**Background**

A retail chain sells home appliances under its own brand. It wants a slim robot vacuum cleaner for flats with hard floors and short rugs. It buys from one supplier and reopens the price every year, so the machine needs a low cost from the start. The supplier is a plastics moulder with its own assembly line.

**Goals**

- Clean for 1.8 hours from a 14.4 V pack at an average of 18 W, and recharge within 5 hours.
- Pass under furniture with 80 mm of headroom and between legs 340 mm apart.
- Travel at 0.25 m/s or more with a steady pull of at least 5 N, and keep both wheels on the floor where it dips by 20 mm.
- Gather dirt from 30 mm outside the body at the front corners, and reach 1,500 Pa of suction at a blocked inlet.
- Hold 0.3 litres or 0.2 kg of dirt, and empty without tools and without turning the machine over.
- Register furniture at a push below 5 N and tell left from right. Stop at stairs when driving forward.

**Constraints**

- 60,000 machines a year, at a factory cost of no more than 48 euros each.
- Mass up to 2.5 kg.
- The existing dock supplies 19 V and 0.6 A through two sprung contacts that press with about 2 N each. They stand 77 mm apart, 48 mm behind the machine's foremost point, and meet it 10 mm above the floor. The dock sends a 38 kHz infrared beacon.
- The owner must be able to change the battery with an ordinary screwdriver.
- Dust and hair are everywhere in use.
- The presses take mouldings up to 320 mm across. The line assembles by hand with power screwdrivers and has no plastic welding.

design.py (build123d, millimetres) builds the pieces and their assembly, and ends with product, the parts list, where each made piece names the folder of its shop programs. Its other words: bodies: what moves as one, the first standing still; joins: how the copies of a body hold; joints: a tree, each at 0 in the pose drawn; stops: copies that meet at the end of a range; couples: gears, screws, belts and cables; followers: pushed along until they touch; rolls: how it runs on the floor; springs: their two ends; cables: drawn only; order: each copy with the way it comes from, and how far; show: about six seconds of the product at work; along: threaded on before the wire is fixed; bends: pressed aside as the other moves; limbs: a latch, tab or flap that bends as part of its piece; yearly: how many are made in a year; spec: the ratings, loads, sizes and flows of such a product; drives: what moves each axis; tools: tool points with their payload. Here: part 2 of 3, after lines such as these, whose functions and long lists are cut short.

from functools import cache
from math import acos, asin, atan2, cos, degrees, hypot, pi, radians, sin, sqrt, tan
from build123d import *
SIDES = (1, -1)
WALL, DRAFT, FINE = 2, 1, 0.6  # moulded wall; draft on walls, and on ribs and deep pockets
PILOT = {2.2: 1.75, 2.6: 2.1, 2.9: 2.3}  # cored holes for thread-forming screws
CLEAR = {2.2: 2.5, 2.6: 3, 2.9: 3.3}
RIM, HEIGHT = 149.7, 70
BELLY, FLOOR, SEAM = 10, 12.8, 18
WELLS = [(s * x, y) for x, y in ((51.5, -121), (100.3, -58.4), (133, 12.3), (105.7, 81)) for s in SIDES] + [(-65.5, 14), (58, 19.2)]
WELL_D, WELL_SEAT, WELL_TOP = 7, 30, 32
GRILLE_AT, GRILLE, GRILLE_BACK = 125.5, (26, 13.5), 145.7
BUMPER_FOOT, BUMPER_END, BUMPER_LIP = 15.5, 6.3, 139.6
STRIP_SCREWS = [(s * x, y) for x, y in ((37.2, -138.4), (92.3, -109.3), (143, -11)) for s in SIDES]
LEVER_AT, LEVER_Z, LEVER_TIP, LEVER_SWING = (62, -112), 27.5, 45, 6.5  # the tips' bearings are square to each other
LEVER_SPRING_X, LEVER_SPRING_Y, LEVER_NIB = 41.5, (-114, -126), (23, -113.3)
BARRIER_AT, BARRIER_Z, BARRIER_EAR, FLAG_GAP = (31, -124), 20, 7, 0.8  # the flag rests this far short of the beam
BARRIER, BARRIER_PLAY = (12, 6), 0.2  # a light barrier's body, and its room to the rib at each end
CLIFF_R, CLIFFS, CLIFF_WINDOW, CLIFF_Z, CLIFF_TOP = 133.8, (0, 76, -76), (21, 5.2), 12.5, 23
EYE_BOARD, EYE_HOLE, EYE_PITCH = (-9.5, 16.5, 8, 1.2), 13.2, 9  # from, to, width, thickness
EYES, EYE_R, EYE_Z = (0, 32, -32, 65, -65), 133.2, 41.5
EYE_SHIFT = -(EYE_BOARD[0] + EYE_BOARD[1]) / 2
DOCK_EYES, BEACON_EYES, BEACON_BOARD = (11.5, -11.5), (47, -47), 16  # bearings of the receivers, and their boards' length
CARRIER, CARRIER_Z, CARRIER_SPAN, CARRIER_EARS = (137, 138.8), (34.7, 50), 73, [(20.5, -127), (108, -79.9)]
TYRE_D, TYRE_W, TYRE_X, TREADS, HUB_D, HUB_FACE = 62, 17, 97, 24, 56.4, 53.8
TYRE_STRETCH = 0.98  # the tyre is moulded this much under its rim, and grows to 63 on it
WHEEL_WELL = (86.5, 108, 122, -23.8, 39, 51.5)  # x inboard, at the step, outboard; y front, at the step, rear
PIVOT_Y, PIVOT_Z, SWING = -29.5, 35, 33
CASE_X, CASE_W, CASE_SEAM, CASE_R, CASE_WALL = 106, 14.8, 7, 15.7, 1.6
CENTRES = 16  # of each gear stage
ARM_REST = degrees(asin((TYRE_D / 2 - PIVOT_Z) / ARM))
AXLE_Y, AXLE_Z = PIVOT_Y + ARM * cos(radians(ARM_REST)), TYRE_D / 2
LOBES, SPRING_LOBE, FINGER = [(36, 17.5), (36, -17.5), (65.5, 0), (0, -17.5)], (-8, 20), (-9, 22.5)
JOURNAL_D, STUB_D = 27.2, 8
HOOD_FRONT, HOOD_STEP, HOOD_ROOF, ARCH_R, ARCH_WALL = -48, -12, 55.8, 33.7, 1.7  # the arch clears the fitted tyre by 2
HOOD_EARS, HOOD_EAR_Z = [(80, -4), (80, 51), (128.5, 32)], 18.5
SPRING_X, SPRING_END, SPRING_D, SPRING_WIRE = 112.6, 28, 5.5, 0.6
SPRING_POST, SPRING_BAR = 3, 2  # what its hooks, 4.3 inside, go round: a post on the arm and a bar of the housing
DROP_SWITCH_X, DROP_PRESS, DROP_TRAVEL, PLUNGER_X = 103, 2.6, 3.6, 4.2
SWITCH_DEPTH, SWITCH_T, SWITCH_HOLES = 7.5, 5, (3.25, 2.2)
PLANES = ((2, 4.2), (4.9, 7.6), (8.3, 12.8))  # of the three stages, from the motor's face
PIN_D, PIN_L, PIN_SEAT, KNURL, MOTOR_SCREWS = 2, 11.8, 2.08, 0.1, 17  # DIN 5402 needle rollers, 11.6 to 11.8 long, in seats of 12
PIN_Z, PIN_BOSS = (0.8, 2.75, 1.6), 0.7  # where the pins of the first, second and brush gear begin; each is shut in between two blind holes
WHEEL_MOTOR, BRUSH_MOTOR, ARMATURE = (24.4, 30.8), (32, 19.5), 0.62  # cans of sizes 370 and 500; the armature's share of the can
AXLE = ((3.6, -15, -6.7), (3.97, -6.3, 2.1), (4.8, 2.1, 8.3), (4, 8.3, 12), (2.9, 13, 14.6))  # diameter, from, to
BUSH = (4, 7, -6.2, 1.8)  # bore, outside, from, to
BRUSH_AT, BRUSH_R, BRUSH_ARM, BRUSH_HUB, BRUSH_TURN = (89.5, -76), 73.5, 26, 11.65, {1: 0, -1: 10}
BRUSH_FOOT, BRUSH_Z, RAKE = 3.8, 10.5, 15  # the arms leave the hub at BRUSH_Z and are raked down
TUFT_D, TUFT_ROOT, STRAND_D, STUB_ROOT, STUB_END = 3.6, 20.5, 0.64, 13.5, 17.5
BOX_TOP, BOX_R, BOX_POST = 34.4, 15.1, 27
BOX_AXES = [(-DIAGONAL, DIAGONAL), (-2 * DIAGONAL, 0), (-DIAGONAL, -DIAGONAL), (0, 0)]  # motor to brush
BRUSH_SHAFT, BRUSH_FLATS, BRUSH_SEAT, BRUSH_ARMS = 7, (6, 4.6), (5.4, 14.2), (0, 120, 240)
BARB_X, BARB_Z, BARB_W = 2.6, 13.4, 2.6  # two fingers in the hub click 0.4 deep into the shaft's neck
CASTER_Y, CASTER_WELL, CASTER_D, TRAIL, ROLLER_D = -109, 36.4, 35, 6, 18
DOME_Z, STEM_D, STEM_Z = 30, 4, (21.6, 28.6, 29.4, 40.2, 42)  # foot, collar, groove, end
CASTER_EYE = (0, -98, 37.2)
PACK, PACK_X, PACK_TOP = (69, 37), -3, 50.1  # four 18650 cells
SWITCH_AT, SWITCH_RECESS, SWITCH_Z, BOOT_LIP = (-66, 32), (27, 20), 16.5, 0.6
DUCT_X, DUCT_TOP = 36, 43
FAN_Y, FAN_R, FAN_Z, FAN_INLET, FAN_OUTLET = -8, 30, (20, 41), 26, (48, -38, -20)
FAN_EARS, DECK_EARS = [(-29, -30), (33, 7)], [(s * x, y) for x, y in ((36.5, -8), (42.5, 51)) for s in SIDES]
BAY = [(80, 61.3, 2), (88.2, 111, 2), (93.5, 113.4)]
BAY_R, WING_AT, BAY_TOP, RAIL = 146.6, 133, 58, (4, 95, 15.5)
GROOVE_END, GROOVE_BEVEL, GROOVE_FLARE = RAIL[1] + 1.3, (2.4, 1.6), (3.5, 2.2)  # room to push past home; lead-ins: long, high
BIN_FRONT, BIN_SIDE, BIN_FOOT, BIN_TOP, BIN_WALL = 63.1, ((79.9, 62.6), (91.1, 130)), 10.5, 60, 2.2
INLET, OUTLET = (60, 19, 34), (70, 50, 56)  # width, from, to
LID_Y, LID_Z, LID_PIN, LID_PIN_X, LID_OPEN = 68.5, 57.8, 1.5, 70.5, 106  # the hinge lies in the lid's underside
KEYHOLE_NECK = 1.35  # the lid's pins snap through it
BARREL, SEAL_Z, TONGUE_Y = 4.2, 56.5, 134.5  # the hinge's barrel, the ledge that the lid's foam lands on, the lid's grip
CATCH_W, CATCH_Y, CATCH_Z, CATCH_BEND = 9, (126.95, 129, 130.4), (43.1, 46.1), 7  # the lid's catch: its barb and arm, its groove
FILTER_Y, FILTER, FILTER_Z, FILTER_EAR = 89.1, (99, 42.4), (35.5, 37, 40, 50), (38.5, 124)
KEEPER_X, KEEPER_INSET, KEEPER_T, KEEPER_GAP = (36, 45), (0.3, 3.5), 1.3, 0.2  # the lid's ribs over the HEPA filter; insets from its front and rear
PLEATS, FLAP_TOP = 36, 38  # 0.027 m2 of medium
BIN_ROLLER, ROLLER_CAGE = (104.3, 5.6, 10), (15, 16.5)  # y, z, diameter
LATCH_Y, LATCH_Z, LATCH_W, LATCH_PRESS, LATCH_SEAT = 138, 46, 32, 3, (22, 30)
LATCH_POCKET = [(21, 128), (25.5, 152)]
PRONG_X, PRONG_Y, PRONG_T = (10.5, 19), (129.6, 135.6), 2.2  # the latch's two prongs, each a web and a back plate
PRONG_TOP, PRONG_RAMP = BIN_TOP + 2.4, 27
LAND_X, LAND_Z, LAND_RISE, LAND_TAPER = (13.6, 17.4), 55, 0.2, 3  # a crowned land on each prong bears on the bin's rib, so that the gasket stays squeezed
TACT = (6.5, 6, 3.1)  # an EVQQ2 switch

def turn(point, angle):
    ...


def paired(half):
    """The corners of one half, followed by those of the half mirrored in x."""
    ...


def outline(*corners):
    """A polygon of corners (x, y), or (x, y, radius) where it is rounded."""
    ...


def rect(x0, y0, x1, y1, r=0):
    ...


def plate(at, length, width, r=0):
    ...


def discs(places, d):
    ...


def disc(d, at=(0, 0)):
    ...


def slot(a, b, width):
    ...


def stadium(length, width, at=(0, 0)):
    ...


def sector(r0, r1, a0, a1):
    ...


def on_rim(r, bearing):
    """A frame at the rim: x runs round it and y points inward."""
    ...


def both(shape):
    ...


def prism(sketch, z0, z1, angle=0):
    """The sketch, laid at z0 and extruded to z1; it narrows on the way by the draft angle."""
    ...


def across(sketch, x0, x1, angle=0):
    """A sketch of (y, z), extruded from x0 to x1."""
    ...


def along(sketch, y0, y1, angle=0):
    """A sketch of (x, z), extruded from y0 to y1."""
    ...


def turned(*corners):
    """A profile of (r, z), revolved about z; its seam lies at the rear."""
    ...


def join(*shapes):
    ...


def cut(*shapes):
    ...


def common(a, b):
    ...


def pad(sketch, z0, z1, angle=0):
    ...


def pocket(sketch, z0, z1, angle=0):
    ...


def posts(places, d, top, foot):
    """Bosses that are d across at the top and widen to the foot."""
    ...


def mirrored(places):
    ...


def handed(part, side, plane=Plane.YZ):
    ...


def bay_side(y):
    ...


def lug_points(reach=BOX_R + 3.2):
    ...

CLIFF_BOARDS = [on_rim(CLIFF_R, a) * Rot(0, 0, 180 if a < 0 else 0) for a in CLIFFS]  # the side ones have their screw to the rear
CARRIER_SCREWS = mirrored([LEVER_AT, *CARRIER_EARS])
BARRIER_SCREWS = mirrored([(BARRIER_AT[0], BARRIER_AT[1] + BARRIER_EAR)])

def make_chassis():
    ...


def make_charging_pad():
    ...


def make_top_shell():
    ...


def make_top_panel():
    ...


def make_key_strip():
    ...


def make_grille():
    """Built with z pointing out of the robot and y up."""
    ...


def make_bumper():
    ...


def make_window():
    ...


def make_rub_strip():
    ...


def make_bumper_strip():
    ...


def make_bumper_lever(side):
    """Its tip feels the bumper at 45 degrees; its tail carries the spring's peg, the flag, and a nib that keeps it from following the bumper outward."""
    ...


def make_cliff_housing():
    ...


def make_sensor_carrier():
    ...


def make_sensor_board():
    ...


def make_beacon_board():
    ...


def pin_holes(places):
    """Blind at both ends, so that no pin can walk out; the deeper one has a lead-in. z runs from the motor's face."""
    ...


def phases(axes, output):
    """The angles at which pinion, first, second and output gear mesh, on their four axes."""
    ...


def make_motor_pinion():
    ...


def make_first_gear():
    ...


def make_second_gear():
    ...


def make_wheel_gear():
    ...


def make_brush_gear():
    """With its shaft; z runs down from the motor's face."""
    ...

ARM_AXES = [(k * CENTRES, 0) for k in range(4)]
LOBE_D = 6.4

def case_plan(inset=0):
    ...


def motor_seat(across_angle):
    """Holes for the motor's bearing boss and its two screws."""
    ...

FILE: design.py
def make_gear_case(side):
    with BuildPart() as p:
        pad(case_plan(), 0, CASE_SEAM, DRAFT)
        pad(discs(LOBES, LOBE_D - 0.6), 0, CASE_SEAM, DRAFT)
        pad([slot((SPRING_LOBE[0] + 2, 13), FINGER, LOBE_D)], 2.4, 0)
        pad(disc(SPRING_POST, SPRING_LOBE), 2.4, CASE_W - 3, FINE)  # its end is held in the cover
        join(turned((0, 0), (14.5, 0), (14.15, -18.8), (JOURNAL_D / 2, -18.8), (JOURNAL_D / 2 - 0.06, -23.5), (0, -23.5)))
        pad(disc(BUSH[1] + 4, ARM_AXES[3]), 0, BUSH[2], DRAFT)
        pocket(case_plan(CASE_WALL), CASE_SEAM, CASE_WALL, DRAFT)
        pad(case_plan(0.85) - case_plan(CASE_WALL), CASE_SEAM, CASE_SEAM + 0.9, 2)  # lap of the seam
        pad(disc(4.6, ARM_AXES[1]), CASE_WALL, PLANES[0][0] - 0.15)
        pad(disc(4.6, ARM_AXES[2]), CASE_WALL, PLANES[1][0] - 0.15, DRAFT)
        pocket(disc(WHEEL_MOTOR[0] + 0.2), 0, -24, -FINE)
        pocket([*motor_seat(90), disc(BUSH[1] - 0.06, ARM_AXES[3])], BUSH[2] - 1, CASE_SEAM)
        cut(pin_holes(ARM_AXES[1:3]))
        pocket(disc(BUSH[1] + 0.1, ARM_AXES[3]), -2.8, BUSH[2], -DRAFT)
        pocket(discs(LOBES, PILOT[2.2] + 0.06), CASE_SEAM, 1, 0.7)
    return handed(p.part, side, Plane.XZ)


def make_gear_cover(side):
    inner = CASE_W - CASE_WALL
    with BuildPart() as p:
        pad(case_plan(), CASE_SEAM, CASE_W, DRAFT)
        fillet(p.edges().group_by(Axis.Z)[-1], 0.8)
        pad(discs(LOBES, LOBE_D + 0.5), CASE_SEAM, CASE_W, DRAFT)
        pad(slot((SPRING_LOBE[0] + 2, 14), SPRING_LOBE, LOBE_D + 0.5) - case_plan(0.5), CASE_SEAM + 2.5, CASE_W, DRAFT)
        pad(disc(STUB_D + 3), CASE_W, CASE_W + 0.9)
        pad(disc(6.5, ARM_AXES[2]), CASE_W, CASE_W + PIN_BOSS, 30)
        pad(disc(STUB_D + 0.05), CASE_W + 0.9, CASE_W + 3.6)
        pocket(case_plan(CASE_WALL), CASE_SEAM, inner, DRAFT)
        pocket(case_plan(0.78), CASE_SEAM, CASE_SEAM + 1, 2)
        pad(disc(4.6, ARM_AXES[1]), inner, PLANES[2][0], DRAFT)
        pad(discs(ARM_AXES[2:], 6), inner, inner - 0.1)
        pocket(disc(STUB_D - 3.4), inner, CASE_W + 2.2, 2)
        pocket(disc(AXLE[4][0] + 0.15, ARM_AXES[3]), CASE_SEAM, CASE_W)
        cut(pin_holes(ARM_AXES[1:3]))
        pocket([discs(LOBES, CLEAR[2.2]), disc(SPRING_POST - 0.1, SPRING_LOBE)], CASE_SEAM, CASE_W, -DRAFT)
        pocket(discs([*LOBES, SPRING_LOBE], 4.6), CASE_W, CASE_W - 3.6, DRAFT)
    return handed(p.part, side, Plane.XZ)


def make_axle():  # knurled where gear and hub are pressed on
    with BuildPart() as p:
        join(turned((0, AXLE[0][1]), *[(d / 2, z) for d, *ends in AXLE for z in ends], (0, AXLE[-1][2])))
        ends = p.edges().filter_by(GeomType.CIRCLE).sort_by(Axis.Z)
        chamfer([ends[0], ends[-1]], 0.3)
    return p.part


def make_hub():
    """z runs outboard from the tyre's middle."""
    w, face, rim, seat = TYRE_W / 2, HUB_FACE / 2, HUB_D / 2, CASE_X - TYRE_X
    with BuildPart() as p:
        join(turned((4, -w), (face - 0.1, -w, 0.6), (face, 1.6 - w), (rim, 1.6 - w), (rim - 0.13, w - 1.6), (face, w - 1.6), (face - 0.05, w - 0.2),
                    (face - 1.4, w - 0.2), (face - 1.6, 2 - w), (5.6, 2 - w), (5.4, 3.6 - w), (4, 3.6 - w), (3.9, seat + BUSH[2] - 0.3),
                    (AXLE[0][0] / 2 + 0.3, seat + BUSH[2] - 0.3), (AXLE[0][0] / 2 - 0.025, seat + BUSH[2] - 0.8), (AXLE[0][0] / 2 - 0.025, 1.8 - w), (3.9, 1.8 - w)))
        with PolarLocations(0, 6):
            pad(rect(3.6, -0.6, face - 1, 0.6), 1.5 - w, seat + BUSH[2] - 2, FINE)
    return p.part


def make_tyre():
    w, r, root = TYRE_W / 2, TYRE_D / 2, TYRE_D / 2 - 1.6
    bore, lip = TYRE_STRETCH * HUB_D / 2, TYRE_STRETCH * HUB_FACE / 2
    chevron = outline((-1.2, 0), (-3.2, 3.3), (1.8, 3.3), (3.8, 0), (1.8, -3.3), (-3.2, -3.3))
    shoulders = [outline((-1.4, s * 4.5), (-3.3, s * (w - 0.2)), (1.7, s * (w - 0.2)), (3.6, s * 4.5)) for s in SIDES]
    bevel = along(outline((0, -w), (r - 1, -w), (r + 0.5, 3 - w), (r + 0.5, w - 3), (r - 1, w), (0, w)), -10, 10)
    row = [across(chevron, root - 0.6, r + 1, 3), Rot(0, 0, 6) * common(across(shoulders, root - 0.6, r + 1, 3), bevel)]
    with BuildPart() as p:
        join(turned((lip, -w), (root, -w), (root, w), (lip, w), (lip, w - 1.55), (bore, w - 1.55), (bore, 1.55 - w), (lip, 1.55 - w)))
        with PolarLocations(0, TREADS):
            join(row)
        add(prism(disc(TYRE_D), -TYRE_W, TYRE_W), mode=Mode.INTERSECT)
    return p.part


def arm_point(point, swing=0):
    """Where a point of the arm lies, as (y, z)."""
    y, z = turn(point, ARM_REST - swing)
    return PIVOT_Y + y, PIVOT_Z + z


DROP_SWITCH_Y = arm_point(FINGER, SWING)[0] + LOBE_D / 2 - DROP_PRESS + DROP_TRAVEL + SWITCH_DEPTH / 2  # middle of the switch's body
DROP_PEG, DROP_SCREW = [(DROP_SWITCH_X + s * SWITCH_HOLES[0], DROP_SWITCH_Y + SWITCH_HOLES[1]) for s in SIDES]


def arch(r, foot):
    """Round the seated wheel, as (y, z); its legs have draft."""
    return Pos(AXLE_Y, 0) * outline(*paired([(r + 0.3, foot), (r - 0.4, AXLE_Z + r, r - 1)]))


def wheel_room():
    x0, x1, x2, _, y1, _ = WHEEL_WELL
    return [prism(rect(x0, HOOD_FRONT + 1.8, x2, y1 + 1.3, 0.5), FLOOR - 1, HOOD_ROOF - 1.8, FINE),
            common(across(arch(ARCH_R, BELLY), x0 - 1, x1 + 1), prism(rect(x0, -20, x1, 60), FLOOR - 1, HEIGHT, FINE))]


def hood_step():
    """The housing's front half ends at the pivot's height, on the saddles."""
    return across(outline((-80, 0), (HOOD_STEP + 0.6, 0), (HOOD_STEP - 1.2, PIVOT_Z), (-80, PIVOT_Z)), 40, 170)


def make_wheel_housing(side):
    x0, x1, x2, _, y1, y2 = WHEEL_WELL
    lever = [arm_point(FINGER, swing)[0] for swing in (0, SWING)]
    with BuildPart() as p:
        pad(rect(x0 - WALL, HOOD_FRONT, x2 + WALL, y1 + 3.2, 2), FLOOR, HOOD_ROOF, FINE)
        join(common(across(arch(ARCH_R + ARCH_WALL, FLOOR), x0 - 3, x1 + 3), prism(rect(x0 - WALL, -20, x1 + WALL, 60), FLOOR, HEIGHT, FINE)))
        pad(discs(HOOD_EARS, 9.6), FLOOR, HOOD_EAR_Z + 1.8, DRAFT)
        pad([plate((x + (4 if x < x0 else -4.2), y - (3 if y > y1 else 0)), 3, 4) for x, y in HOOD_EARS], FLOOR, HOOD_EAR_Z + 1.8, DRAFT)
        cut(wheel_room(), hood_step())
        pad(plate((x2 - 2.2, AXLE_Y), 5, 1.6), HOOD_ROOF - 1, AXLE_Z + CASE_R - 0.04, FINE)  # upper stop of the arm
        join(posts([DROP_SCREW], 4.6, HOOD_ROOF - 5, HOOD_ROOF - 1))
        pad(disc(1.9, DROP_PEG), HOOD_ROOF, HOOD_ROOF + 3)
        cut(across(disc(JOURNAL_D + 0.3, (PIVOT_Y, PIVOT_Z)), x0 - 4, x0 + 1), across(disc(STUB_D + 0.3, (PIVOT_Y, PIVOT_Z)), x2 - 1, x2 + 3))
        slit = rect(CASE_X - 0.6, lever[0] - 4.2, x2 - 0.7, lever[1] + 4.6) + rect(SPRING_X - 3, lever[0], SPRING_X + 3, SPRING_END)
        pocket([slit, plate((SPRING_X, SPRING_END + SPRING_BAR + 1.2), 2, 2.4), disc(PILOT[2.2], DROP_SCREW)], HOOD_ROOF - 6, HOOD_ROOF + 0.5)
        # The spring's bar stands a little above the roof, and is grooved underneath for the hook
        pad(rect(x1 + 1, SPRING_END, SPRING_X + 4.5, SPRING_END + SPRING_BAR), HOOD_ROOF, HOOD_ROOF + 1.4)
        pocket(plate((SPRING_X, SPRING_END + SPRING_BAR / 2), 2, SPRING_BAR + 1), HOOD_ROOF - 2, HOOD_ROOF - 0.6)
        pocket(discs(HOOD_EARS, 6.3), FLOOR, HOOD_EAR_Z, DRAFT)
        pocket(discs(HOOD_EARS, CLEAR[2.6]), FLOOR, HOOD_EAR_Z + 2)
    return handed(p.part, side)


# Side brushes

def box_plan(inset=0):
    return Rot(0, 0, 45) * plate((-CENTRES / 2, CENTRES / 2), CENTRES + 2 * (BOX_R - inset), CENTRES + 2 * (BOX_R - inset), BOX_R - inset)


def lugs_plan():
    return [slot(a, b, 6.4) for a, b in zip(lug_points(), lug_points(BOX_R))]


def box_pin_holes(count):
    return [hole.mirror(Plane.XY.offset(BOX_TOP / 2)) for hole in pin_holes(BOX_AXES[1:count + 1])]


def make_brush_gearbox(side):
    foot, floor, top = BOX_TOP - CASE_W, BOX_TOP - CASE_W + CASE_WALL, BOX_TOP - CASE_WALL
    with BuildPart() as p:
        pad(box_plan(), top, foot, DRAFT)
        pad(lugs_plan(), top, BOX_POST, DRAFT)
        pad(disc(10.7), foot, BRUSH_SEAT[1] + 0.3, DRAFT)
        pad(disc(6.5, BOX_AXES[2]), foot, foot - PIN_BOSS, 30)
        pocket(box_plan(1.4), top, floor, DRAFT)
        pad(disc(4.6, BOX_AXES[1]), floor, BOX_TOP - PLANES[2][0], DRAFT)
        pad([disc(6, BOX_AXES[2]), disc(9.4)], floor, floor + 0.15)
        pocket(disc(BRUSH_SHAFT + 0.25), floor + 0.2, BRUSH_SEAT[1], FINE)
        cut(box_pin_holes(2))
        pocket(discs(lug_points(), CLEAR[2.6]), BOX_POST, top, -DRAFT)
    return handed(p.part, side)


def make_brush_lid(side):
    under = BOX_TOP - CASE_WALL
    with BuildPart() as p:
        pad([box_plan(), *lugs_plan()], under, BOX_TOP)
        pad(box_plan(1.65) - box_plan(2.7) - discs(BOX_AXES[1:2], 29), under, under - 1)
        pad(disc(4.6, BOX_AXES[1]), under, BOX_TOP - PLANES[0][0] + 0.15)
        pad(disc(4.6, BOX_AXES[2]), under, BOX_TOP - PLANES[1][0] + 0.15, DRAFT)
        pad(disc(4.6), under, BOX_TOP - PLANES[2][0] + 0.15, FINE)
        pocket([*[Pos(*BOX_AXES[0]) * s for s in motor_seat(135)], discs(lug_points(), CLEAR[2.6])], BOX_TOP, BOX_TOP - 10)
        cut(box_pin_holes(3))
    return handed(p.part, side)


RAKED = Vector(cos(radians(RAKE)), 0, -sin(radians(RAKE)))


def on_rake(r):
    """The middle of a brush arm at that radius."""
    return Vector(r, 0, BRUSH_Z - max(r - BRUSH_HUB, 0) * tan(radians(RAKE)))


def tuft_root(start, end):
    return Solid.make_cylinder(TUFT_D / 2, (on_rake(end) - on_rake(start)).length, Plane(on_rake(start), x_dir=(0, 1, 0), z_dir=RAKED))


def brush_arm(*stations):
    """Lofted through its half widths at rising radii; it has draft to both sides of its middle."""
    sections = [Plane.YZ.offset(r) * Pos(0, on_rake(r).Z) * outline(*paired([(w - 0.2, -2.8), (w, 0), (w - 0.2, 2.8)])) for r, w in stations]
    with BuildPart() as p:
        loft(sections, ruled=True)
    return p.part

def hub_bore():
    """An easy fit on the shaft's flats."""
    return prism(plate((0, 0), BRUSH_FLATS[0] + 0.2, BRUSH_FLATS[1] + 0.06) & disc(BRUSH_SHAFT), BRUSH_SEAT[1], BRUSH_FOOT, -0.5)


def hub_hollow():
    """Round the hub's boss, and the four slits that free its two fingers."""
    top, floor = BRUSH_SEAT[1], BRUSH_FOOT + 3
    slits = [rect(sx * 2, sy * BARB_W / 2, sx * 5.2, sy * (BRUSH_FLATS[1] / 2 - 0.05)) for sx in SIDES for sy in SIDES]
    return [turned((0, top), (4.5, top), (4.7, floor), (6.8, floor), (9.6, BRUSH_Z + 0.5), (9.9, top + 1), (0, top + 1)), prism(slits, top + 0.1, floor + 0.2, 0.5)]


def make_brush_hub():
    top, back = BRUSH_SEAT[1] + 0.8, BRUSH_FLATS[0] / 2 + 0.2
    arm = brush_arm((8, 2.4), (BRUSH_HUB, 2.4), (19, 2.4), (TUFT_ROOT, 3), (BRUSH_ARM, 3))
    stub = brush_arm((7, 5.5), (BRUSH_HUB, 4.3), (STUB_END, 2.8))
    barb = outline((back, BARB_Z - 0.75), (BARB_X, BARB_Z - 0.15), (BARB_X, BARB_Z + 0.15), (back, BARB_Z + 0.75))
    with BuildPart() as p:
        join(turned((0, BRUSH_FOOT), (6.5, BRUSH_FOOT, 0.8), (BRUSH_HUB - 0.05, BRUSH_Z - 0.6), (BRUSH_HUB, BRUSH_Z), (BRUSH_HUB - 0.25, top), (0, top)))
        join([Rot(0, 0, a) * arm for a in BRUSH_ARMS], Rot(0, 0, 180) * stub)
        pad([Rot(0, 0, s * 60) * rect(BRUSH_HUB - 1, -0.5, BRUSH_HUB + 1.6, 0.5) for s in SIDES], BRUSH_Z, BRUSH_Z + 2.3, 4)  # nibs on the rim
        cut(hub_hollow(), hub_bore())
        pocket(disc(10), BRUSH_FOOT, BRUSH_SEAT[0], 40)
        join(both(along(barb, 0.1 - BARB_W / 2, BARB_W / 2 - 0.1)))
        cut([Rot(0, 0, a) * tuft_root(TUFT_ROOT, BRUSH_ARM + 1) for a in BRUSH_ARMS], Rot(0, 0, 180) * tuft_root(STUB_ROOT, STUB_END + 1))
    return p.part


def strand_roots(r):
    places = [(0, 0), *[turn((radius, 0), a + 60 * k) for radius, a in ((0.72, 0), (1.44, 0), (1.25, 30)) for k in range(6)]]
    return [(on_rake(r) + Vector(0, y, 0) + RAKED.cross(Vector(0, 1, 0)) * z, y, z) for y, z in places]


def make_tuft():
    """Moulded in straight, it would reach 6 below the floor; it lies bent on it, in three layers."""
    with BuildPart() as p:
        join(tuft_root(TUFT_ROOT, BRUSH_ARM + 1))
        for root, y, z in strand_roots(BRUSH_ARM + 0.5):
            tip = Vector(BRUSH_R, 2.5 * y, STRAND_D * (0.5 + 1.1 * ((z > -0.3) + (z > 0.9))))
            knee = root + RAKED * (root.Z - tip.Z) / sin(radians(RAKE)) + Vector(0, 0.75 * y, 0)
            path = Edge.make_bezier(root, knee, tip)
            join(Solid.sweep(Face(Wire.make_circle(STRAND_D / 2, Plane(root, z_dir=path % 0))), path))
    return p.part


def make_stub_tuft():
    with BuildPart() as p:
        join(tuft_root(STUB_ROOT, STUB_END + 1))
        for root, y, _ in strand_roots(STUB_END + 0.5):
            join(Solid.make_cylinder(STRAND_D / 2, 3.2, Plane(root, z_dir=RAKED + Vector(0, y / 10, 0))))
    return p.part


# Caster, built about its swivel axis

def caster_nose(t):
    with BuildPart() as p:
        r = CASTER_D / 2
        join(turned((0, 5.6 + t), (r - 0.9 - t, 5.6 + t, 0.6), (r - 0.25 - t, 12.5 + t / 3), (r - t, STEM_Z[1] - 3 + 4 * t), (0, STEM_Z[1] - 3 + 4 * t)))
        cut(across(outline((-3, 4 + 1.3 * t), (-r - 1, 17.5 + 1.3 * t), (-r - 1, 0), (-3, 0)), -r - 1, r + 1))
    return p.part


def roller_room():
    return prism(rect(-10.4, TRAIL - 10.3, 10.4, TRAIL + 10, 1) & disc(CASTER_D - 4), 4, STEM_Z[0] - 1.8, DRAFT)


def make_caster_cup():
    roof = STEM_Z[0] - 0.2
    with BuildPart() as hollow:
        join(caster_nose(1.6))
        pocket(rect(-12, TRAIL - 11.9, 12, 20, 2), 0, roof, FINE)
        pocket(rect(-20, 2, 20, 20), 0, roof, FINE)
        pocket(disc(STEM_D + 4.6), 0, 40, FINE)
    with BuildPart() as p:
        join(caster_nose(0))
        cut(hollow.part)
        join(posts([(0, 0)], STEM_D + 3.6, STEM_Z[1], roof))
        join(common(prism([rect(x - 0.5, -16.2, x + 0.5, -5) for x in (-6.5, 0, 6.5)], 18, 4, FINE), Pos(0, 0, -0.9) * caster_nose(0)) - Pos(0, 0, 0.6) * caster_nose(0))
        cut(roller_room())
        pocket(stadium(12, 5, (0, CASTER_EYE[1] - CASTER_Y)), roof - 3, roof + 1)  # the sensor reads the roller's printed patches through it
        pocket(disc(STEM_D - 0.05), STEM_Z[0] - 0.4, STEM_Z[1])
        cut(across(disc(PIN_D, (TRAIL, ROLLER_D / 2)), -20, 20))
    return p.part


def barrel(d, width, end_d, bore):
    mouth = bore / 2 + width / 2 * tan(radians(FINE))
    with BuildPart() as p:
        with BuildSketch(Plane.XZ):
            with BuildLine():
                ThreePointArc((end_d / 2, -width / 2), (d / 2, 0), (end_d / 2, width / 2))
                Polyline((end_d / 2, width / 2), (mouth, width / 2), (bore / 2, 0), (mouth, -width / 2), (end_d / 2, -width / 2))
            make_face()
        revolve(axis=Axis.Z)
    return p.part


def make_caster_roller():
    with BuildPart() as p:
        join(barrel(ROLLER_D, 15.4, 14, PIN_D + 0.15))
        for s in SIDES:
            pad(disc(5.2) - disc(PIN_D + 0.4), s * 7.7, s * 9.8, DRAFT)
            cut(turned((2.65, s * 8), (5.5, s * 8), (5.3, s * 1), (2.85, s * 1)))
    return p.part


def make_caster_stem():  # knurled foot; groove for a DIN 6799 clip
    foot, collar, shoulder, groove, end = STEM_Z
    r = STEM_D / 2
    with BuildPart() as p:
        join(turned((0, foot), (r - 0.3, foot), (r, foot + 0.3), (r, collar), (3, collar), (3, shoulder), (r, shoulder), (r, groove), (1.6, groove),
                    (1.6, groove + 0.65), (r, groove + 0.65), (r, end - 0.3), (r - 0.3, end), (0, end)))
    return p.part


# Fan deck and hood

def hood_plan(inset=0):
    with BuildSketch() as s:
        add(outline(*paired([(DUCT_X + 2.1 - inset, BAY[0][1] + 2 * inset), (DUCT_X + 2.1 - inset, 30, 20), (24 - inset, FAN_Y - 24 + inset, 19 - inset)])))
    return s.sketch


def deck_ears():
    return [slot((x, y), (x * 0.7, y), 7) for x, y in DECK_EARS]


def hood_room(t):
    """The hood from outside (t = 0), or the air way t inside it."""
    foot = DUCT_TOP + WALL
    side = outline((-50, foot - t), (70, foot - t), (70, BIN_TOP - 0.5 - t), (48, BIN_TOP - 0.5 - t, 20), (22, 55 - t, 20), (-50, 55 - t))
    return common(across(side, -50, 50), prism(hood_plan(t), foot - t, HEIGHT, DRAFT))


def make_fan_deck():
    with BuildPart() as p:
        pad([hood_plan(), *deck_ears()], DUCT_TOP, DUCT_TOP + WALL)
        pad(hood_plan(1.9) - hood_plan(3.1) - rect(-50, 56, 50, 70), DUCT_TOP + WALL, DUCT_TOP + WALL + 1.2)
        pocket([disc(FAN_INLET + 1, (0, FAN_Y)), discs(DECK_EARS, CLEAR[2.9])], DUCT_TOP, DUCT_TOP + WALL)
    return p.part


def make_fan_hood():
    foot = DUCT_TOP + WALL
    with BuildPart() as p:
        join(hood_room(0))
        pad(deck_ears(), foot, foot + 1.6)
        cut(hood_room(1.6))
        pocket(discs(DECK_EARS, CLEAR[2.9]), foot, foot + WALL)
    return p.part


# Dust bin

def bin_plan(inset=0):
    (x0, y0), (x1, y1) = BIN_SIDE
    return outline(*paired([(x0 - inset, y0 - 1 + inset, 2), (x1 - inset, y1), (x1 - inset, 160)])) & disc(2 * (RIM - inset))


def bin_side(y, inset=0):
    (x0, y0), (x1, y1) = BIN_SIDE
    return x0 + (x1 - x0) * (y - y0) / (y1 - y0) - inset


def latch_plan(by=0):
    return outline(*paired([(LATCH_POCKET[0][0] + by, LATCH_POCKET[0][1] - by, 1.5 + by), (LATCH_POCKET[1][0] + by, LATCH_POCKET[1][1])]))


def latch_notch():
    return prism(rect(-LATCH_W / 2 - 1.4, 143, LATCH_W / 2 + 1.4, 156), BIN_TOP + 1, LATCH_Z - LATCH_PRESS - 0.3, 3)


def catch_groove(to=LATCH_POCKET[0][1] + 1):
    return along(rect(-CATCH_W / 2 - 0.5, CATCH_Z[0] - 0.3, CATCH_W / 2 + 0.5, CATCH_Z[1]), CATCH_Y[0] - 0.15, to)


def hinge_slot(to):
    """A keyhole: forced past its stop, the lid pops out through the neck before anything yields."""
    way_out = Pos(LID_Y, LID_Z) * Rot(0, 0, 50) * rect(0, -KEYHOLE_NECK / 2, 3.6, KEYHOLE_NECK / 2)
    return across(disc(LID_PIN + 0.2, (LID_Y, LID_Z)) + way_out, 76, to)


def rail_groove():
    """Its roof is bevelled along its outer edge and flares at its mouth, so that a bin offered low climbs onto the rail."""
    (wide, high), (long, flare), sections = GROOVE_BEVEL, GROOVE_FLARE, []
    for y, lift, play in ((55, flare, 0.45), (BIN_FRONT - 0.5, flare, 0.4), (BIN_FRONT + long, 0, 0.35), (GROOVE_END, 0, 0.05)):
        x, floor, roof = bay_side(y) - RAIL[0] - 0.4, RAIL[2] - 0.2 - play, SEAM + play + lift
        sections.append(Plane.XZ.offset(-y) * outline((x, floor), (x + 10, floor), (x + 10, roof + high), (x + 1.5 + wide, roof + high), (x + 1.5, roof), (x, roof)))
    with BuildPart() as p:
        loft(sections, ruled=True)
    return p.part


def bin_front_openings():
    """Inlet, outlet, and the grooves that run on the bay's rails."""
    return [*[along(rect(-w / 2, z0, w / 2, z1, 1.5), 55, BIN_FRONT + BIN_WALL + 0.6) for w, z0, z1 in (INLET, OUTLET)], *both(rail_groove())]


def make_bin():
    floor, end, (roller_y, roller_z, roller_d) = BIN_FOOT + 2.6, GROOVE_END + 2, BIN_ROLLER
    nooks = [nook for x in (59.5, 67.3) for nook in both(rect(x, BIN_FRONT + 3.4, x + 5.2, 77, 1))]
    with BuildPart() as room:
        pad(bin_plan(BIN_WALL) & rect(-100, BIN_FRONT + BIN_WALL - 0.2, 100, 160), BIN_TOP, floor, FINE)
        pad(bin_plan(1.1) & rect(-100, LID_Y + 1.7, 100, 160), BIN_TOP, SEAL_Z)
        pocket(latch_plan(2.4), floor - 1, SEAL_Z, FINE)
        pocket(both(outline((57.6, 60), (57.6, 79, 2), (bin_side(79, 5.8), 79), (bin_side(end, 5.8), end, 1), (95, end), (95, 60))), floor - 1, SEAM + 3, DRAFT)
        pocket(plate((0, roller_y), *ROLLER_CAGE, 1.5), floor - 1, roller_z + roller_d / 2 + 2.8, DRAFT)
    with BuildPart() as p:
        pad(bin_plan() + sector(RIM - 2.5, RIM, WING_AT + 0.6, 360 - WING_AT - 0.6), BIN_TOP, BIN_FOOT, FINE)
        fillet(p.faces().sort_by(Axis.Z)[0].edges().filter_by(GeomType.CIRCLE).sort_by(SortBy.LENGTH)[-1], 0.7)
        pocket(rect(-100, 50, 100, BIN_FRONT), 0, HEIGHT)
        cut(room.part)
        pocket(latch_plan() & disc(2 * (RIM - BIN_WALL)), BIN_TOP, floor, FINE)
        # Latch guide, and ribs before and behind its prongs, close under their hooks; rests and conical pegs of the filter frame; cage of the roller
        join(posts([(0, LATCH_Y)], 13.4, LATCH_SEAT[0] + WALL, floor - 1), posts([(0, LATCH_Y)], 9.6, LATCH_SEAT[1], LATCH_SEAT[0]))
        x, y = LATCH_W / 2 + 0.4, PRONG_Y[1] + 0.3
        pad(both(rect(x, y, LATCH_POCKET[0][0] + 3, y + 1.4) + rect(x, y, x + 1.3, y + 5)), SEAL_Z, floor - 1, -0.5)
        pad(both(rect(x - 2.4, LATCH_POCKET[0][1] - 0.5, x - 1, PRONG_Y[1] - PRONG_T - 0.25)), SEAL_Z, floor - 1, -0.5)
        pad([rect(x - 0.6, BIN_FRONT + 1.5, x + 0.6, BIN_FRONT + 7) for x in (-42, 42)], FILTER_Z[0], floor - 1, -0.5)
        join(posts(mirrored([FILTER_EAR]), 4.2, FILTER_Z[0], floor - 1), prism(discs(mirrored([FILTER_EAR]), 2.8), FILTER_Z[0], FILTER_Z[1] + 0.5, 24))
        pad([rect(x - 0.6, y, x + 0.6, y + 7) for x, y in mirrored([FILTER_EAR])], FILTER_Z[0] - 2, floor - 1, -0.5)
        pad(plate((0, roller_y), *ROLLER_CAGE, 1.5), BIN_FOOT, roller_z - 2.4, DRAFT)
        pocket(plate((0, roller_y), 11.4, 12.6, 1), roller_z - 2.4, roller_z + roller_d / 2 + 1, DRAFT)
        pocket(nooks, BIN_FOOT, SEAM + 1, DRAFT)
        pocket(disc(10, (0, LATCH_Y)), BIN_FOOT, LATCH_SEAT[0], DRAFT)
        pocket(disc(5.8, (0, LATCH_Y)), LATCH_SEAT[0], LATCH_SEAT[1], -FINE)
        cut(latch_notch(), catch_groove(), bin_front_openings())
        cut(across(disc(PIN_D, (roller_y, roller_z)), -9, 9), both(hinge_slot(84)))
    return p.part


LID_EDGE = bin_side(LID_Y - BARREL / 2, BIN_WALL + 0.45)


def catch_window():
    """Above the barb, for the steel that forms it."""
    barb, arm, _ = CATCH_Y
    return across(outline((barb - 0.1, LID_Z + 3), (arm - 0.1, LID_Z + 3), (arm, LID_Z), (arm + 0.1, CATCH_Z[1] + 0.4), (barb, CATCH_Z[1] - 0.5)), -CATCH_W / 2, CATCH_W / 2)


def make_bin_lid():
    (barb, arm, back), (tip, seat) = CATCH_Y, CATCH_Z
    catch = outline((arm, LID_Z), (arm + 0.1, seat + 0.4), (barb, seat - 0.5), (barb + 0.02, seat - 0.9), (barb + 1.5, tip), (back - 0.05, tip), (back + 0.07, LID_Z))
    (inner, outer), front, rear = KEEPER_X, FILTER_Y - FILTER[1] / 2 + KEEPER_INSET[0], FILTER_Y + FILTER[1] / 2 - KEEPER_INSET[1]
    with BuildSketch() as plan:
        add(bin_plan(1.35) & rect(-100, LID_Y + 2.9, 100, 160))
        add(rect(-LID_EDGE, LID_Y, LID_EDGE, LID_Y + 4))
        add(latch_plan(), mode=Mode.SUBTRACT)
        add(rect(0.5 - PRONG_X[0], 124, PRONG_X[0] - 0.5, TONGUE_Y, 2))  # a finger lifts this tongue through the latch's notch
    with BuildPart() as p:
        pad(plan.sketch, LID_Z, LID_Z + WALL)
        join(across(disc(BARREL, (LID_Y, LID_Z)), -LID_EDGE, LID_EDGE))
        # Ribs hold the HEPA filter down against the suction: one on its front rim at each side of the outlet, and one across its pleats at the rear
        pad([*both(rect(inner, front, outer, front + KEEPER_T)), rect(-outer, rear - KEEPER_T, outer, rear)], LID_Z, FILTER_Z[3] + KEEPER_GAP, FINE)
        cut(catch_window())
        join(common(across(catch, -CATCH_W, CATCH_W), prism(plate((0, arm), CATCH_W, 10), LID_Z, tip, 0.5)))
        cut(both(across(disc(LID_PIN, (LID_Y, LID_Z)), LID_PIN_X - 0.5, LID_EDGE)))
    return p.part


def filter_plan(by=0):
    return plate((0, FILTER_Y), FILTER[0] + 2 * by, FILTER[1] + 2 * by, 1.5 + by)


def filter_notches():
    """For the air, and a cradle for the lid's barrel. It is open to the front: lifted by its fins, the frame tilts off its pegs and is drawn out to the rear."""
    cradle = disc(BARREL + 0.3, (LID_Y, LID_Z)) + rect(60, LID_Z - BARREL / 2 - 0.15, LID_Y, HEIGHT)
    return [along(rect(-OUTLET[0] / 2, OUTLET[1], OUTLET[0] / 2, HEIGHT), 60, 69), across(cradle, -60, 60)]


def make_filter_frame():
    foot, floor = FILTER_Z[:2]
    with BuildSketch() as gaps:
        add(filter_plan(-0.9))
        for s in SIDES:
            star = (s * FILTER[0] / 4, FILTER_Y)
            add([Pos(*star) * Rot(0, 0, a) * plate((0, 0), length, 2.8) for a, length in ((0, 52), (90, 50), (41, 68), (-41, 68))], mode=Mode.SUBTRACT)
            add(disc(9, star), mode=Mode.SUBTRACT)
        add(plate((0, FILTER_Y), 3, 50), mode=Mode.SUBTRACT)
    with BuildPart() as p:
        pad(filter_plan(1.5), foot, SEAL_Z, 0.5)
        pad([slot((x, FILTER_Y + FILTER[1] / 2), (x, y), 6) for x, y in mirrored([FILTER_EAR])], foot, floor)
        pad([rect(x - 0.9, FILTER_Y + FILTER[1] / 2 + 0.5, x + 0.9, y - 2.5) for x, y in mirrored([FILTER_EAR])], floor, SEAL_Z - 2, 0.5)  # fins to grip
        pocket(filter_plan(0), floor, LID_Z + 1, -0.5)
        pocket([gaps.sketch, discs(mirrored([FILTER_EAR]), 3)], foot, floor)
        cut(filter_notches())
    return p.part


def land_bounds(top):
    return prism(both(rect(LAND_X[0], PRONG_Y[1] - 2 * PRONG_T, LAND_X[1], PRONG_Y[1] - PRONG_T / 4)), LATCH_Z, top, LAND_TAPER)


def make_latch():
    w, (inner, outer), (front, back) = LATCH_W / 2, PRONG_X, PRONG_Y
    prong = rect(inner, front, inner + PRONG_T, back) + rect(inner, back - PRONG_T, outer, back)
    hook = outline((front, LATCH_Z), (back + 1, LATCH_Z), (back + 1, PRONG_TOP - 1.6), (back - 0.6, PRONG_TOP), (front, PRONG_TOP - (back - 0.6 - front) * tan(radians(PRONG_RAMP))))
    face = back - PRONG_T
    land = outline((face, LATCH_Z), (back, LATCH_Z), (face + LAND_RISE, BIN_TOP), (face - LAND_RISE, LAND_Z))
    with BuildPart() as p:
        pad(rect(-w, back - 1.8, w, 160) & disc(2 * RIM - 1), LATCH_Z, LATCH_Z + WALL)
        join(common(across(hook, -outer - 1, outer + 1), prism(both(prong), LATCH_Z, HEIGHT, FINE)))
        join(common(across(land, -outer, outer), land_bounds(BIN_TOP)))
        pad(sector(RIM - 2.4, RIM - 0.9, 174.4, 185.6), LATCH_Z + WALL, LATCH_Z + WALL + 1.2, 10)
        join(posts([(0, LATCH_Y)], 5.4, LATCH_SEAT[0], LATCH_Z + 1))
        pocket(disc(PILOT[2.6], (0, LATCH_Y)), LATCH_SEAT[0], LATCH_SEAT[0] + 9)
        pocket(disc(PILOT[2.6] + 0.3, (0, LATCH_Y)), LATCH_SEAT[0] + 8.5, LATCH_Z + WALL, -DRAFT)
    return p.part


def make_bin_roller():
    return barrel(BIN_ROLLER[2], 8.4, 6.6, PIN_D + 0.15)


# Pieces cut from foam and rubber sheet

def flat(plan, t):
    with BuildPart() as p:
        extrude(plan, amount=t)
    return p.part


GASKET = [(82, 14, 59.5), (INLET[0] + 4, INLET[1], 38), (OUTLET[0] - 2, 47, OUTLET[2])]  # outline and windows: width, from, to
FLAP, SPONGE, MUFFLER, PACK_PAD, FAN_RING = (66, 20.5, 0.5), (*FILTER, 3), (22.6, 14.5, 3), (60, 24, 2), (FAN_INLET + 14, FAN_INLET + 2, 3)
BAFFLE = (CLIFF_TOP - CLIFF_Z - 1.2, 4.8, 2)  # keeps a cliff sensor from seeing its own emitter


def make_bin_gasket():
    outer, *windows = [rect(-w / 2, z0, w / 2, z1, 2) for w, z0, z1 in GASKET]
    return flat(outer - windows, 3)


def make_outlet_gasket():
    """Inside the bin's face: the filter frame and the lid's barrel press on it."""
    w, z0, z1 = OUTLET
    outer = outline(*paired([(w / 2 + 7, z0 - 6, 1.5), (w / 2 + 7, z1 - 1.5, 1.5), (LID_EDGE, z1 - 1.5), (LID_EDGE, LID_Z + 1.6)]))
    return flat(outer - rect(-w / 2, z0, w / 2, z1, 1.5), 2)


def make_lid_gasket():
    """It lands on the bin's ledge and on the filter frame's rim, and leaves the room above the filter free."""
    with BuildSketch() as plan:
        add(bin_plan(1.3) & rect(-100, LID_Y + 1.9, 100, 160))
        add([latch_plan(0.9), rect(2.5 - FILTER[0] / 2, 60, FILTER[0] / 2 - 2.5, FILTER_Y + FILTER[1] / 2 - 2.5, 3)], mode=Mode.SUBTRACT)
    return flat(plan.sketch, 2)


def make_pad(length, width, t):
    return flat(plate((0, 0), length, width, 1.5), t)


def make_fan_gasket():
    return flat(disc(FAN_RING[0]) - disc(FAN_RING[1]), FAN_RING[2])


# Bought parts

def cross(z, size):
    return Pos(0, 0, z) * common(prism([plate((0, 0), size, size / 4.5) + plate((0, 0), size / 4.5, size)], 0.1, -size / 2), turned((0, 0.1), (size / 2, 0.1), (size / 6, -size / 2), (0, -size / 2)))


def make_screw(d, length, tapping=True):
    """Pan head with a cross recess."""
    r, high, tip = (0.95 * d, 0.83 * d, (0.1 * d, 0.8 * d)) if tapping else (d, 0.84 * d, (0.38 * d, 0.3))
    with BuildPart() as p:
        join(turned((0, -length), (tip[0], -length), (d / 2, tip[1] - length), (d / 2, 0), (r, 0), (r, high, 0.38 * d), (0, high)))
        cut(cross(high, d))
    return p.part


def make_countersunk_screw():
    with BuildPart() as p:
        join(turned((0, -9), (0.4, -9), (1.3, -7.6), (1.3, -1.25), (2.55, 0), (0, 0)))
        cut(cross(0, 2.8))
    return p.part


def make_pin(d, length):
    with BuildPart() as p:
        Cylinder(d / 2, length, align=(Align.CENTER, Align.CENTER, Align.MIN))
        chamfer(p.edges().filter_by(GeomType.CIRCLE), d / 10)
    return p.part


def make_knurled_pin(d, length, start, end):
    """Eight ridges stand proud from start to end."""
    with BuildPart() as p:
        add(make_pin(d, length))
        with PolarLocations(0, 8):
            pad(outline((d / 2 - 0.2, -0.25), ((d + KNURL) / 2, 0), (d / 2 - 0.2, 0.25)), start, end)
    return p.part


def make_ring(outside, bore, length):
    return flat(disc(outside) - disc(bore), length)


def make_spring(outside, wire, length):
    return make_ring(outside, outside - 2 * wire, length)


def make_clip():
    return flat(disc(7) - disc(3.2) - outline((0, -1.3), (4, -1.9), (4, 1.9), (0, 1.3)), 0.6)


def motor_holes():
    return [(0, s * MOTOR_SCREWS / 2) for s in SIDES]


def make_motor(d, length):
    """A can motor: its face on z = 0, the shaft toward +z. With plus on the tag at +x it turns clockwise, seen from the shaft's end."""
    with BuildPart() as p:
        join(turned((1.05, 1.5), (3.2, 1.5), (3.2, 0), (d / 2, 0, 1), (d / 2, -length, 0.5), (3.2, -length), (3.2, -length - 1), (1.05, -length - 1)))
        pocket(disc(d * ARMATURE + 0.8), -4.5, 4.5 - length)
        pocket(discs(motor_holes(), 2.5), 0, -3.5)
        pad([plate((s * d / 3, 0), 0.5, 2) for s in SIDES], -length, -length - 2)
    return p.part


def make_encoder_board():
    with BuildPart() as p:
        pad(disc(23) - disc(4), -WHEEL_MOTOR[1] - 2, -WHEEL_MOTOR[1] - 3.2)
        pad([plate((-9, 0), 3.5, 11), *[plate(turn((8, 0), a), 1.5, 3) for a in (-30, 30)]], -WHEEL_MOTOR[1] - 3.2, -WHEEL_MOTOR[1] - 6.7)
    return p.part


def make_rotor(d, length, magnet=0):
    tail = length + (6.5 if magnet else 0)
    with BuildPart() as p:
        pad(disc(PIN_D), 5, -tail)
        pad(disc(d * ARMATURE), -4.7, 4.7 - length)
        if magnet:
            pad(disc(magnet), -tail, 2.5 - tail)
    return p.part


def make_fan_housing():
    (x, y0, y1), (z0, z1) = FAN_OUTLET, FAN_Z
    with BuildPart() as p:
        pad([disc(2 * FAN_R, (0, FAN_Y)), rect(0, y0, x, y1)], z0, z1)
        pad([slot(e, (e[0] * 0.7, FAN_Y + (e[1] - FAN_Y) * 0.7), 7) for e in FAN_EARS], z0, z0 + 1.8)
        pocket([disc(2 * FAN_R - 3, (0, FAN_Y)), rect(0, y0 + 1.5, x, y1 - 1.5)], z0 + 1.5, z1 - 1.5)
        pad(disc(20, (0, FAN_Y)), z0 + 1, z0 + 8)
        pocket([disc(FAN_INLET, (0, FAN_Y))], z1 - 2, z1)
        pocket([disc(3.05, (0, FAN_Y)), discs(FAN_EARS, CLEAR[2.6])], z0, z0 + 9)
    return p.part


def make_fan_rotor():  # it turns anticlockwise from above, toward the outlet, and its blades curve backward
    (z0, z1), r = FAN_Z, FAN_R - 3
    with BuildSketch() as blade:
        with BuildLine():
            ThreePointArc((13, 0), turn((20, 0), -38), turn((r - 0.5, 0), -72))
        trace(line_width=0.9)
    with BuildPart() as p:
        join(turned((0, z0 + 1), (1.5, z0 + 1), (1.5, z0 + 8.3), (10.4, z0 + 8.3), (10.4, z0 + 2.5), (11.6, z0 + 2.5), (11.6, z0 + 8.3), (r, z0 + 8.3), (r, z0 + 9.5), (6, z0 + 9.5), (1, z0 + 13), (0, z0 + 13)))
        join(turned((13, z1 - 2), (13, z1 - 3), (r, z1 - 5), (r, z1 - 4)))
        with PolarLocations(0, 9):
            pad(blade.sketch, z0 + 9, z1 - 2)
        cut(turned((12, z1 - 2), (13, z1 - 2), (r, z1 - 4), (r + 1, z1 - 4), (r + 1, z1), (12, z1)))
    return p.part


def make_battery():
    with BuildPart() as p:
        join(across(plate((0, -PACK[1] / 2), PACK[1], PACK[1], 9), -PACK[0] / 2, PACK[0] / 2))
        chamfer(p.edges().group_by(Axis.X)[0] + p.edges().group_by(Axis.X)[-1], 1)
    return p.part


def make_hepa_filter():
    with BuildPart() as p:
        pad(filter_plan(0.08) - filter_plan(-1), FILTER_Z[2], FILTER_Z[3])
        pitch, x0, depth = FILTER[0] / (2 * PLEATS), -FILTER[0] / 2, FILTER_Z[3] - FILTER_Z[2] - 1.6
        zigzag = [(x0 + k * pitch, FILTER_Z[2] + 0.2 + (k % 2) * depth) for k in range(2 * PLEATS + 1)]
        join(common(along(outline(*zigzag, *[(x, z + 1.2) for x, z in zigzag[::-1]]), 60, 120), prism(filter_plan(-0.5), 0, HEIGHT)))
    return p.part


def make_rocker_switch():
    """KCD1: its panel face on z = 0."""
    with BuildPart() as p:
        pad(plate((0, 0), 21, 15, 0.8), 0, 2)
        pad(plate((0, 0), 19.1, 12.8), 0, -11)
        pad([plate((x, 0), 0.8, 4.8) for x in (-3.5, 3.5)], -11, -17)
        join(along(outline(*paired([(9, -2), (10.1, -2), (9.5, -8), (9, -8)])), -2.5, 2.5))
        pocket(plate((0, 0), 16.4, 10.4), 2, -1.4)
    return p.part


def make_rocker():
    with BuildPart() as p:
        join(along(outline((-7.4, 0.8), (0, -1.2), (7.4, -1.2), (7.6, 2.2), (0, 2.6), (-7, 4.4)), -5.15, 5.15))
    return p.part


def make_switch_boot():
    """Its lip is clamped between the switch's flange and the chassis."""
    with BuildPart() as p:
        pad(plate((0, 0), 22.4, 16.4, 1.5), -BOOT_LIP, 2.7)
        pad(plate((0, 0), 19, 13.6, 1.5), 2.7, 5.7, 6)
        pocket(plate((0, 0), 19.2, 12.9), -BOOT_LIP, 0)
        pocket(plate((0, 0), 21, 15, 0.8), 0, 2)
        pocket(plate((0, 0), 17.4, 11.8, 0.6), 2, 5.1, 4)
    return p.part


def make_micro_switch():
    """Lying on its side; the plunger points to -y."""
    with BuildPart() as p:
        pad(plate((0, 0), 12.8, SWITCH_DEPTH), 0, SWITCH_T)
        pad([plate((x, SWITCH_DEPTH / 2 + 1.25), 0.9, 3) for x in (-5, 0, 5)], SWITCH_T / 2 - 0.2, SWITCH_T / 2 + 0.2)
        pocket([disc(d, at) for d, at in zip((2, 2.3), mirrored([SWITCH_HOLES]))], 0, SWITCH_T)
        pocket(plate((PLUNGER_X, -2), 1.7, 6), SWITCH_T / 2 - 1.55, SWITCH_T / 2 + 1.55)
    return p.part


def make_plunger():
    return flat(rect(-0.8, -SWITCH_DEPTH / 2 - DROP_TRAVEL, 0.8, 0.8 - DROP_TRAVEL), 3)


def make_light_barrier():
    with BuildPart() as p:
        pad(plate((0, 0), *BARRIER), 0, 10)
        pad(slot((0, 0), (0, BARRIER_EAR), 5.6), 0, 1.4)
        pocket(plate((0, 0), 3.6, BARRIER[1]), 3.5, 10)
        pocket(disc(CLEAR[2.2], (0, BARRIER_EAR)), 0, 2)
    return p.part


def make_tact_switch():
    with BuildPart() as p:
        pad(plate((0, 0), *TACT[:2]), 0, 2)
        pocket(disc(3.1), 2, 0.9)
    return p.part


def make_tact_button():
    return flat(disc(3), TACT[2] - 1.2)


# Where the pieces lie

UP, DOWN, FRONT, REAR = (0, 0, 1), (0, 0, -1), (0, -1, 0), (0, 1, 0)
OVER = Rot(180, 0, 0)
NAMES = {1: "left", -1: "right"}


def frame(origin, z, x):
    return Plane(origin, x_dir=x, z_dir=z).location


def arm(side):
    return frame((side * CASE_X, PIVOT_Y, PIVOT_Z), (side, 0, 0), (0, *turn((1, 0), ARM_REST)))


def on_arm(side, point, z=0):
    return arm(side) * Pos(point[0], side * point[1], z)


def wheel(side, z):
    return frame((side * TYRE_X, AXLE_Y, AXLE_Z), (z, 0, 0), DOWN)


def brush(side):
    return Pos(side * BRUSH_AT[0], BRUSH_AT[1])


def brush_axis(side, k):
    """On the motor's face, with z down."""
    return brush(side) * Pos(side * BOX_AXES[k][0], BOX_AXES[k][1], BOX_TOP) * OVER


def wheel_train(side, k):
    return on_arm(side, ARM_AXES[k]) * Rot(0, 0, phases(ARM_AXES, 0)[k])


def brush_train(side, k):
    return brush_axis(side, k) * Rot(0, 0, phases([(side * x, -y) for x, y in BOX_AXES], -BRUSH_TURN[side])[k])


def brush_motor(side):
    return brush_axis(side, 0) * Rot(0, 0, 90 + side * 45)


def drop_switch(side):
    return Pos(side * DROP_SWITCH_X, DROP_SWITCH_Y, HOOD_ROOF + SWITCH_T / 2) * Rot(0, 90 - side * 90, 0) * Pos(0, 0, -SWITCH_T / 2)


def spring_ends(side):
    """Where the hooks bear: on the far sides of the arm's post and of the housing's bar."""
    post, end = Vector(side * SPRING_X, *arm_point(SPRING_LOBE)), Vector(side * SPRING_X, SPRING_END + SPRING_BAR, HOOD_ROOF + 0.4)
    return post - (end - post).normalized() * SPRING_POST / 2, end


def between(a, b):
    return Plane(a, z_dir=Vector(b) - Vector(a)).location


def at_height(places, z, over=False):
    return [Pos(x, y, z) * (OVER if over else Rot()) for x, y in places]

def in_bin_face(z):
    """On the inside of the bin's front wall, with z pointing into the bin."""
    return frame((0, BIN_FRONT + BIN_WALL - 0.2 + (BIN_TOP - z) * tan(radians(FINE)), z), (0, *turn((1, 0), FINE)), (-1, 0, 0))


def grille_place(side):
    return on_rim(GRILLE_BACK, side * GRILLE_AT) * Pos(0, 0, SEAM) * Rot(90, 0, 0)


def lever_spring_ends(side):
    return [(side * LEVER_SPRING_X, y, LEVER_Z) for y in LEVER_SPRING_Y]


WHEEL_SPRING = (SPRING_D, SPRING_WIRE, (spring_ends(1)[1] - spring_ends(1)[0]).length)  # outside, wire, fitted length
LEVER_SPRING = (4.4, 0.4, LEVER_SPRING_Y[0] - LEVER_SPRING_Y[1])
LATCH_SPRING = (8.2, 0.6, LATCH_Z - LATCH_SEAT[1])
CASTER, ROCKER = Pos(0, CASTER_Y), Pos(*SWITCH_AT, SWITCH_Z - 0.75 * BOOT_LIP) * OVER
FLAP_Z = FLAP_TOP - FLAP[1] / 2
FLAP_ROOT = INLET[2] - FLAP_Z
FLAP_AT = in_bin_face(FLAP_Z)
EYE_PLACES = [*[board * Pos(0, 0, CLIFF_TOP + EYE_BOARD[3]) * OVER for board in CLIFF_BOARDS], Pos(*CASTER_EYE) * Pos(0, 0, EYE_BOARD[3]) * OVER,
              *[on_rim(EYE_R, a) * Pos(EYE_SHIFT, 0, EYE_Z) * Rot(90, 0, 0) for a in EYES]]
BEACON_PLACES = [on_rim(EYE_R, a) * Pos(0, 0, EYE_Z) * Rot(90, 0, 0) for a in DOCK_EYES + BEACON_EYES]

if __name__ == "__main__":
    shell_screw, screw, long_screw = make_screw(2.9, 9.5), make_screw(2.6, 8), make_screw(2.6, 14)
    small_screw, case_screw, motor_screw = make_screw(2.2, 6.5), make_screw(2.2, 9.5), make_screw(2.5, 4, tapping=False)
    board_screw, frame_screw, pin = make_screw(2.2, 6), make_countersunk_screw(), make_pin(PIN_D, PIN_L)
    pinion, first_gear, second_gear, wheel_gear, brush_gear = make_motor_pinion(), make_first_gear(), make_second_gear(), make_wheel_gear(), make_brush_gear()
    axle, bush, hub, tyre = make_axle(), make_ring(BUSH[1], BUSH[0], BUSH[3] - BUSH[2]), make_hub(), make_tyre()
    wheel_can, wheel_rotor, encoder = make_motor(*WHEEL_MOTOR), make_rotor(*WHEEL_MOTOR, magnet=12), make_encoder_board()
    brush_can, brush_rotor, brush_hub, bristles, stub = make_motor(*BRUSH_MOTOR), make_rotor(*BRUSH_MOTOR), make_brush_hub(), make_tuft(), make_stub_tuft()
    grille, muffler, contact, cliff_housing, sensor_board = make_grille(), make_pad(*MUFFLER), make_charging_pad(), make_cliff_housing(), make_sensor_board()
    micro_switch, plunger, barrier, tact_switch, tact_button = make_micro_switch(), make_plunger(), make_light_barrier(), make_tact_switch(), make_tact_button()
    wheel_spring, lever_spring, lid_pin = make_spring(*WHEEL_SPRING), make_spring(*LEVER_SPRING), make_knurled_pin(LID_PIN, 10, 0.5, 5)
    baffle, beacon_board, brushes = make_pad(*BAFFLE), make_beacon_board(), [brush(s) * Rot(0, 0, BRUSH_TURN[s]) for s in SIDES]
    assembly = Compound(children=[
        Location() * make_chassis(),  # Chassis-1
        Location() * make_top_shell(),  # Top shell-1
        Location() * make_top_panel(),  # Top panel-1
        Location() * make_key_strip(),  # Key strip-1
        *[grille_place(s) * grille for s in SIDES],  # Exhaust grille
        *[grille_place(s) * Pos(0, MUFFLER[1] / 2, -1.3 - MUFFLER[2]) * muffler for s in SIDES],  # Exhaust filter foam
        *[p * shell_screw for p in at_height(WELLS, WELL_SEAT, True)],  # Shell screw
        Location() * make_bumper(),  # Bumper-1
        Location() * make_window(),  # Bumper window-1
        Location() * make_rub_strip(),  # Rub strip-1
        Location() * make_bumper_strip(),  # Bumper strip-1
        *[p * small_screw for p in at_height(STRIP_SCREWS, BUMPER_FOOT, True)],  # Strip screw
        Pos(*LEVER_AT) * make_bumper_lever(1),  # Left bumper lever-1
        Pos(-LEVER_AT[0], LEVER_AT[1]) * make_bumper_lever(-1),  # Right bumper lever-1
        *[between(*lever_spring_ends(s)) * lever_spring for s in SIDES],  # Bumper spring
        *[p * barrier for p in at_height(mirrored([BARRIER_AT]), BARRIER_Z)],  # Light barrier
        *[p * small_screw for p in at_height(BARRIER_SCREWS, BARRIER_Z + 1.4)],  # Barrier screw
        Location() * make_sensor_carrier(),  # Sensor carrier-1
        *[p * screw for p in at_height(CARRIER_SCREWS, CARRIER_Z[0] + 1.8)],  # Carrier screw
        *[on_rim(CLIFF_R, a) * cliff_housing for a in CLIFFS],  # Cliff sensor window
        *[on_rim(CLIFF_R, a) * Pos(-BAFFLE[2] / 2, 0, CLIFF_TOP - BAFFLE[0] / 2) * Rot(0, 90, 0) * baffle for a in CLIFFS],  # Cliff sensor baffle
        *[p * sensor_board for p in EYE_PLACES],  # Infrared sensor board
        *[p * Pos(EYE_HOLE, 0) * OVER * small_screw for p in EYE_PLACES[:4]],  # Sensor screw
        *[p * beacon_board for p in BEACON_PLACES],  # Beacon receiver board
        arm(1) * make_gear_case(1),  # Left gear case-1
        arm(-1) * make_gear_case(-1),  # Right gear case-1
        arm(1) * make_gear_cover(1),  # Left gear cover-1
        arm(-1) * make_gear_cover(-1),  # Right gear cover-1
        *[on_arm(s, p, CASE_W - 3.6) * case_screw for s in SIDES for p in LOBES],  # Case screw
        *[arm(s) * wheel_can for s in SIDES],  # Wheel motor
        *[arm(s) * wheel_rotor for s in SIDES],  # Wheel motor rotor
        *[arm(s) * encoder for s in SIDES],  # Wheel encoder
        *[brush_motor(s) * brush_can for s in SIDES],  # Brush motor
        *[brush_motor(s) * brush_rotor for s in SIDES],  # Brush motor rotor
        *[p * Pos(*hole, CASE_WALL) * motor_screw for p in [*map(arm, SIDES), *map(brush_motor, SIDES)] for hole in motor_holes()],  # Motor screw
        *[train(s, 0) * Pos(0, 0, PLANES[0][0] - 0.2) * pinion for train in (wheel_train, brush_train) for s in SIDES],  # Motor pinion
        *[train(s, 1) * first_gear for train in (wheel_train, brush_train) for s in SIDES],  # First gear
        *[train(s, 2) * second_gear for train in (wheel_train, brush_train) for s in SIDES],  # Second gear
        *[wheel_train(s, 3) * wheel_gear for s in SIDES],  # Wheel gear
        *[brush_train(s, 3) * brush_gear for s in SIDES],  # Brush gear
        *[on_arm(s, p, z) * pin for s in SIDES for p, z in zip(ARM_AXES[1:3], PIN_Z)],  # Gear pin
        *[brush_axis(s, k) * Pos(0, 0, z) * pin for s in SIDES for k, z in enumerate(PIN_Z, 1)],  # Gear pin
        *[on_arm(s, ARM_AXES[3]) * axle for s in SIDES],  # Axle
        *[on_arm(s, ARM_AXES[3], BUSH[2]) * bush for s in SIDES],  # Axle bush
        *[wheel(s, s) * hub for s in SIDES],  # Wheel hub
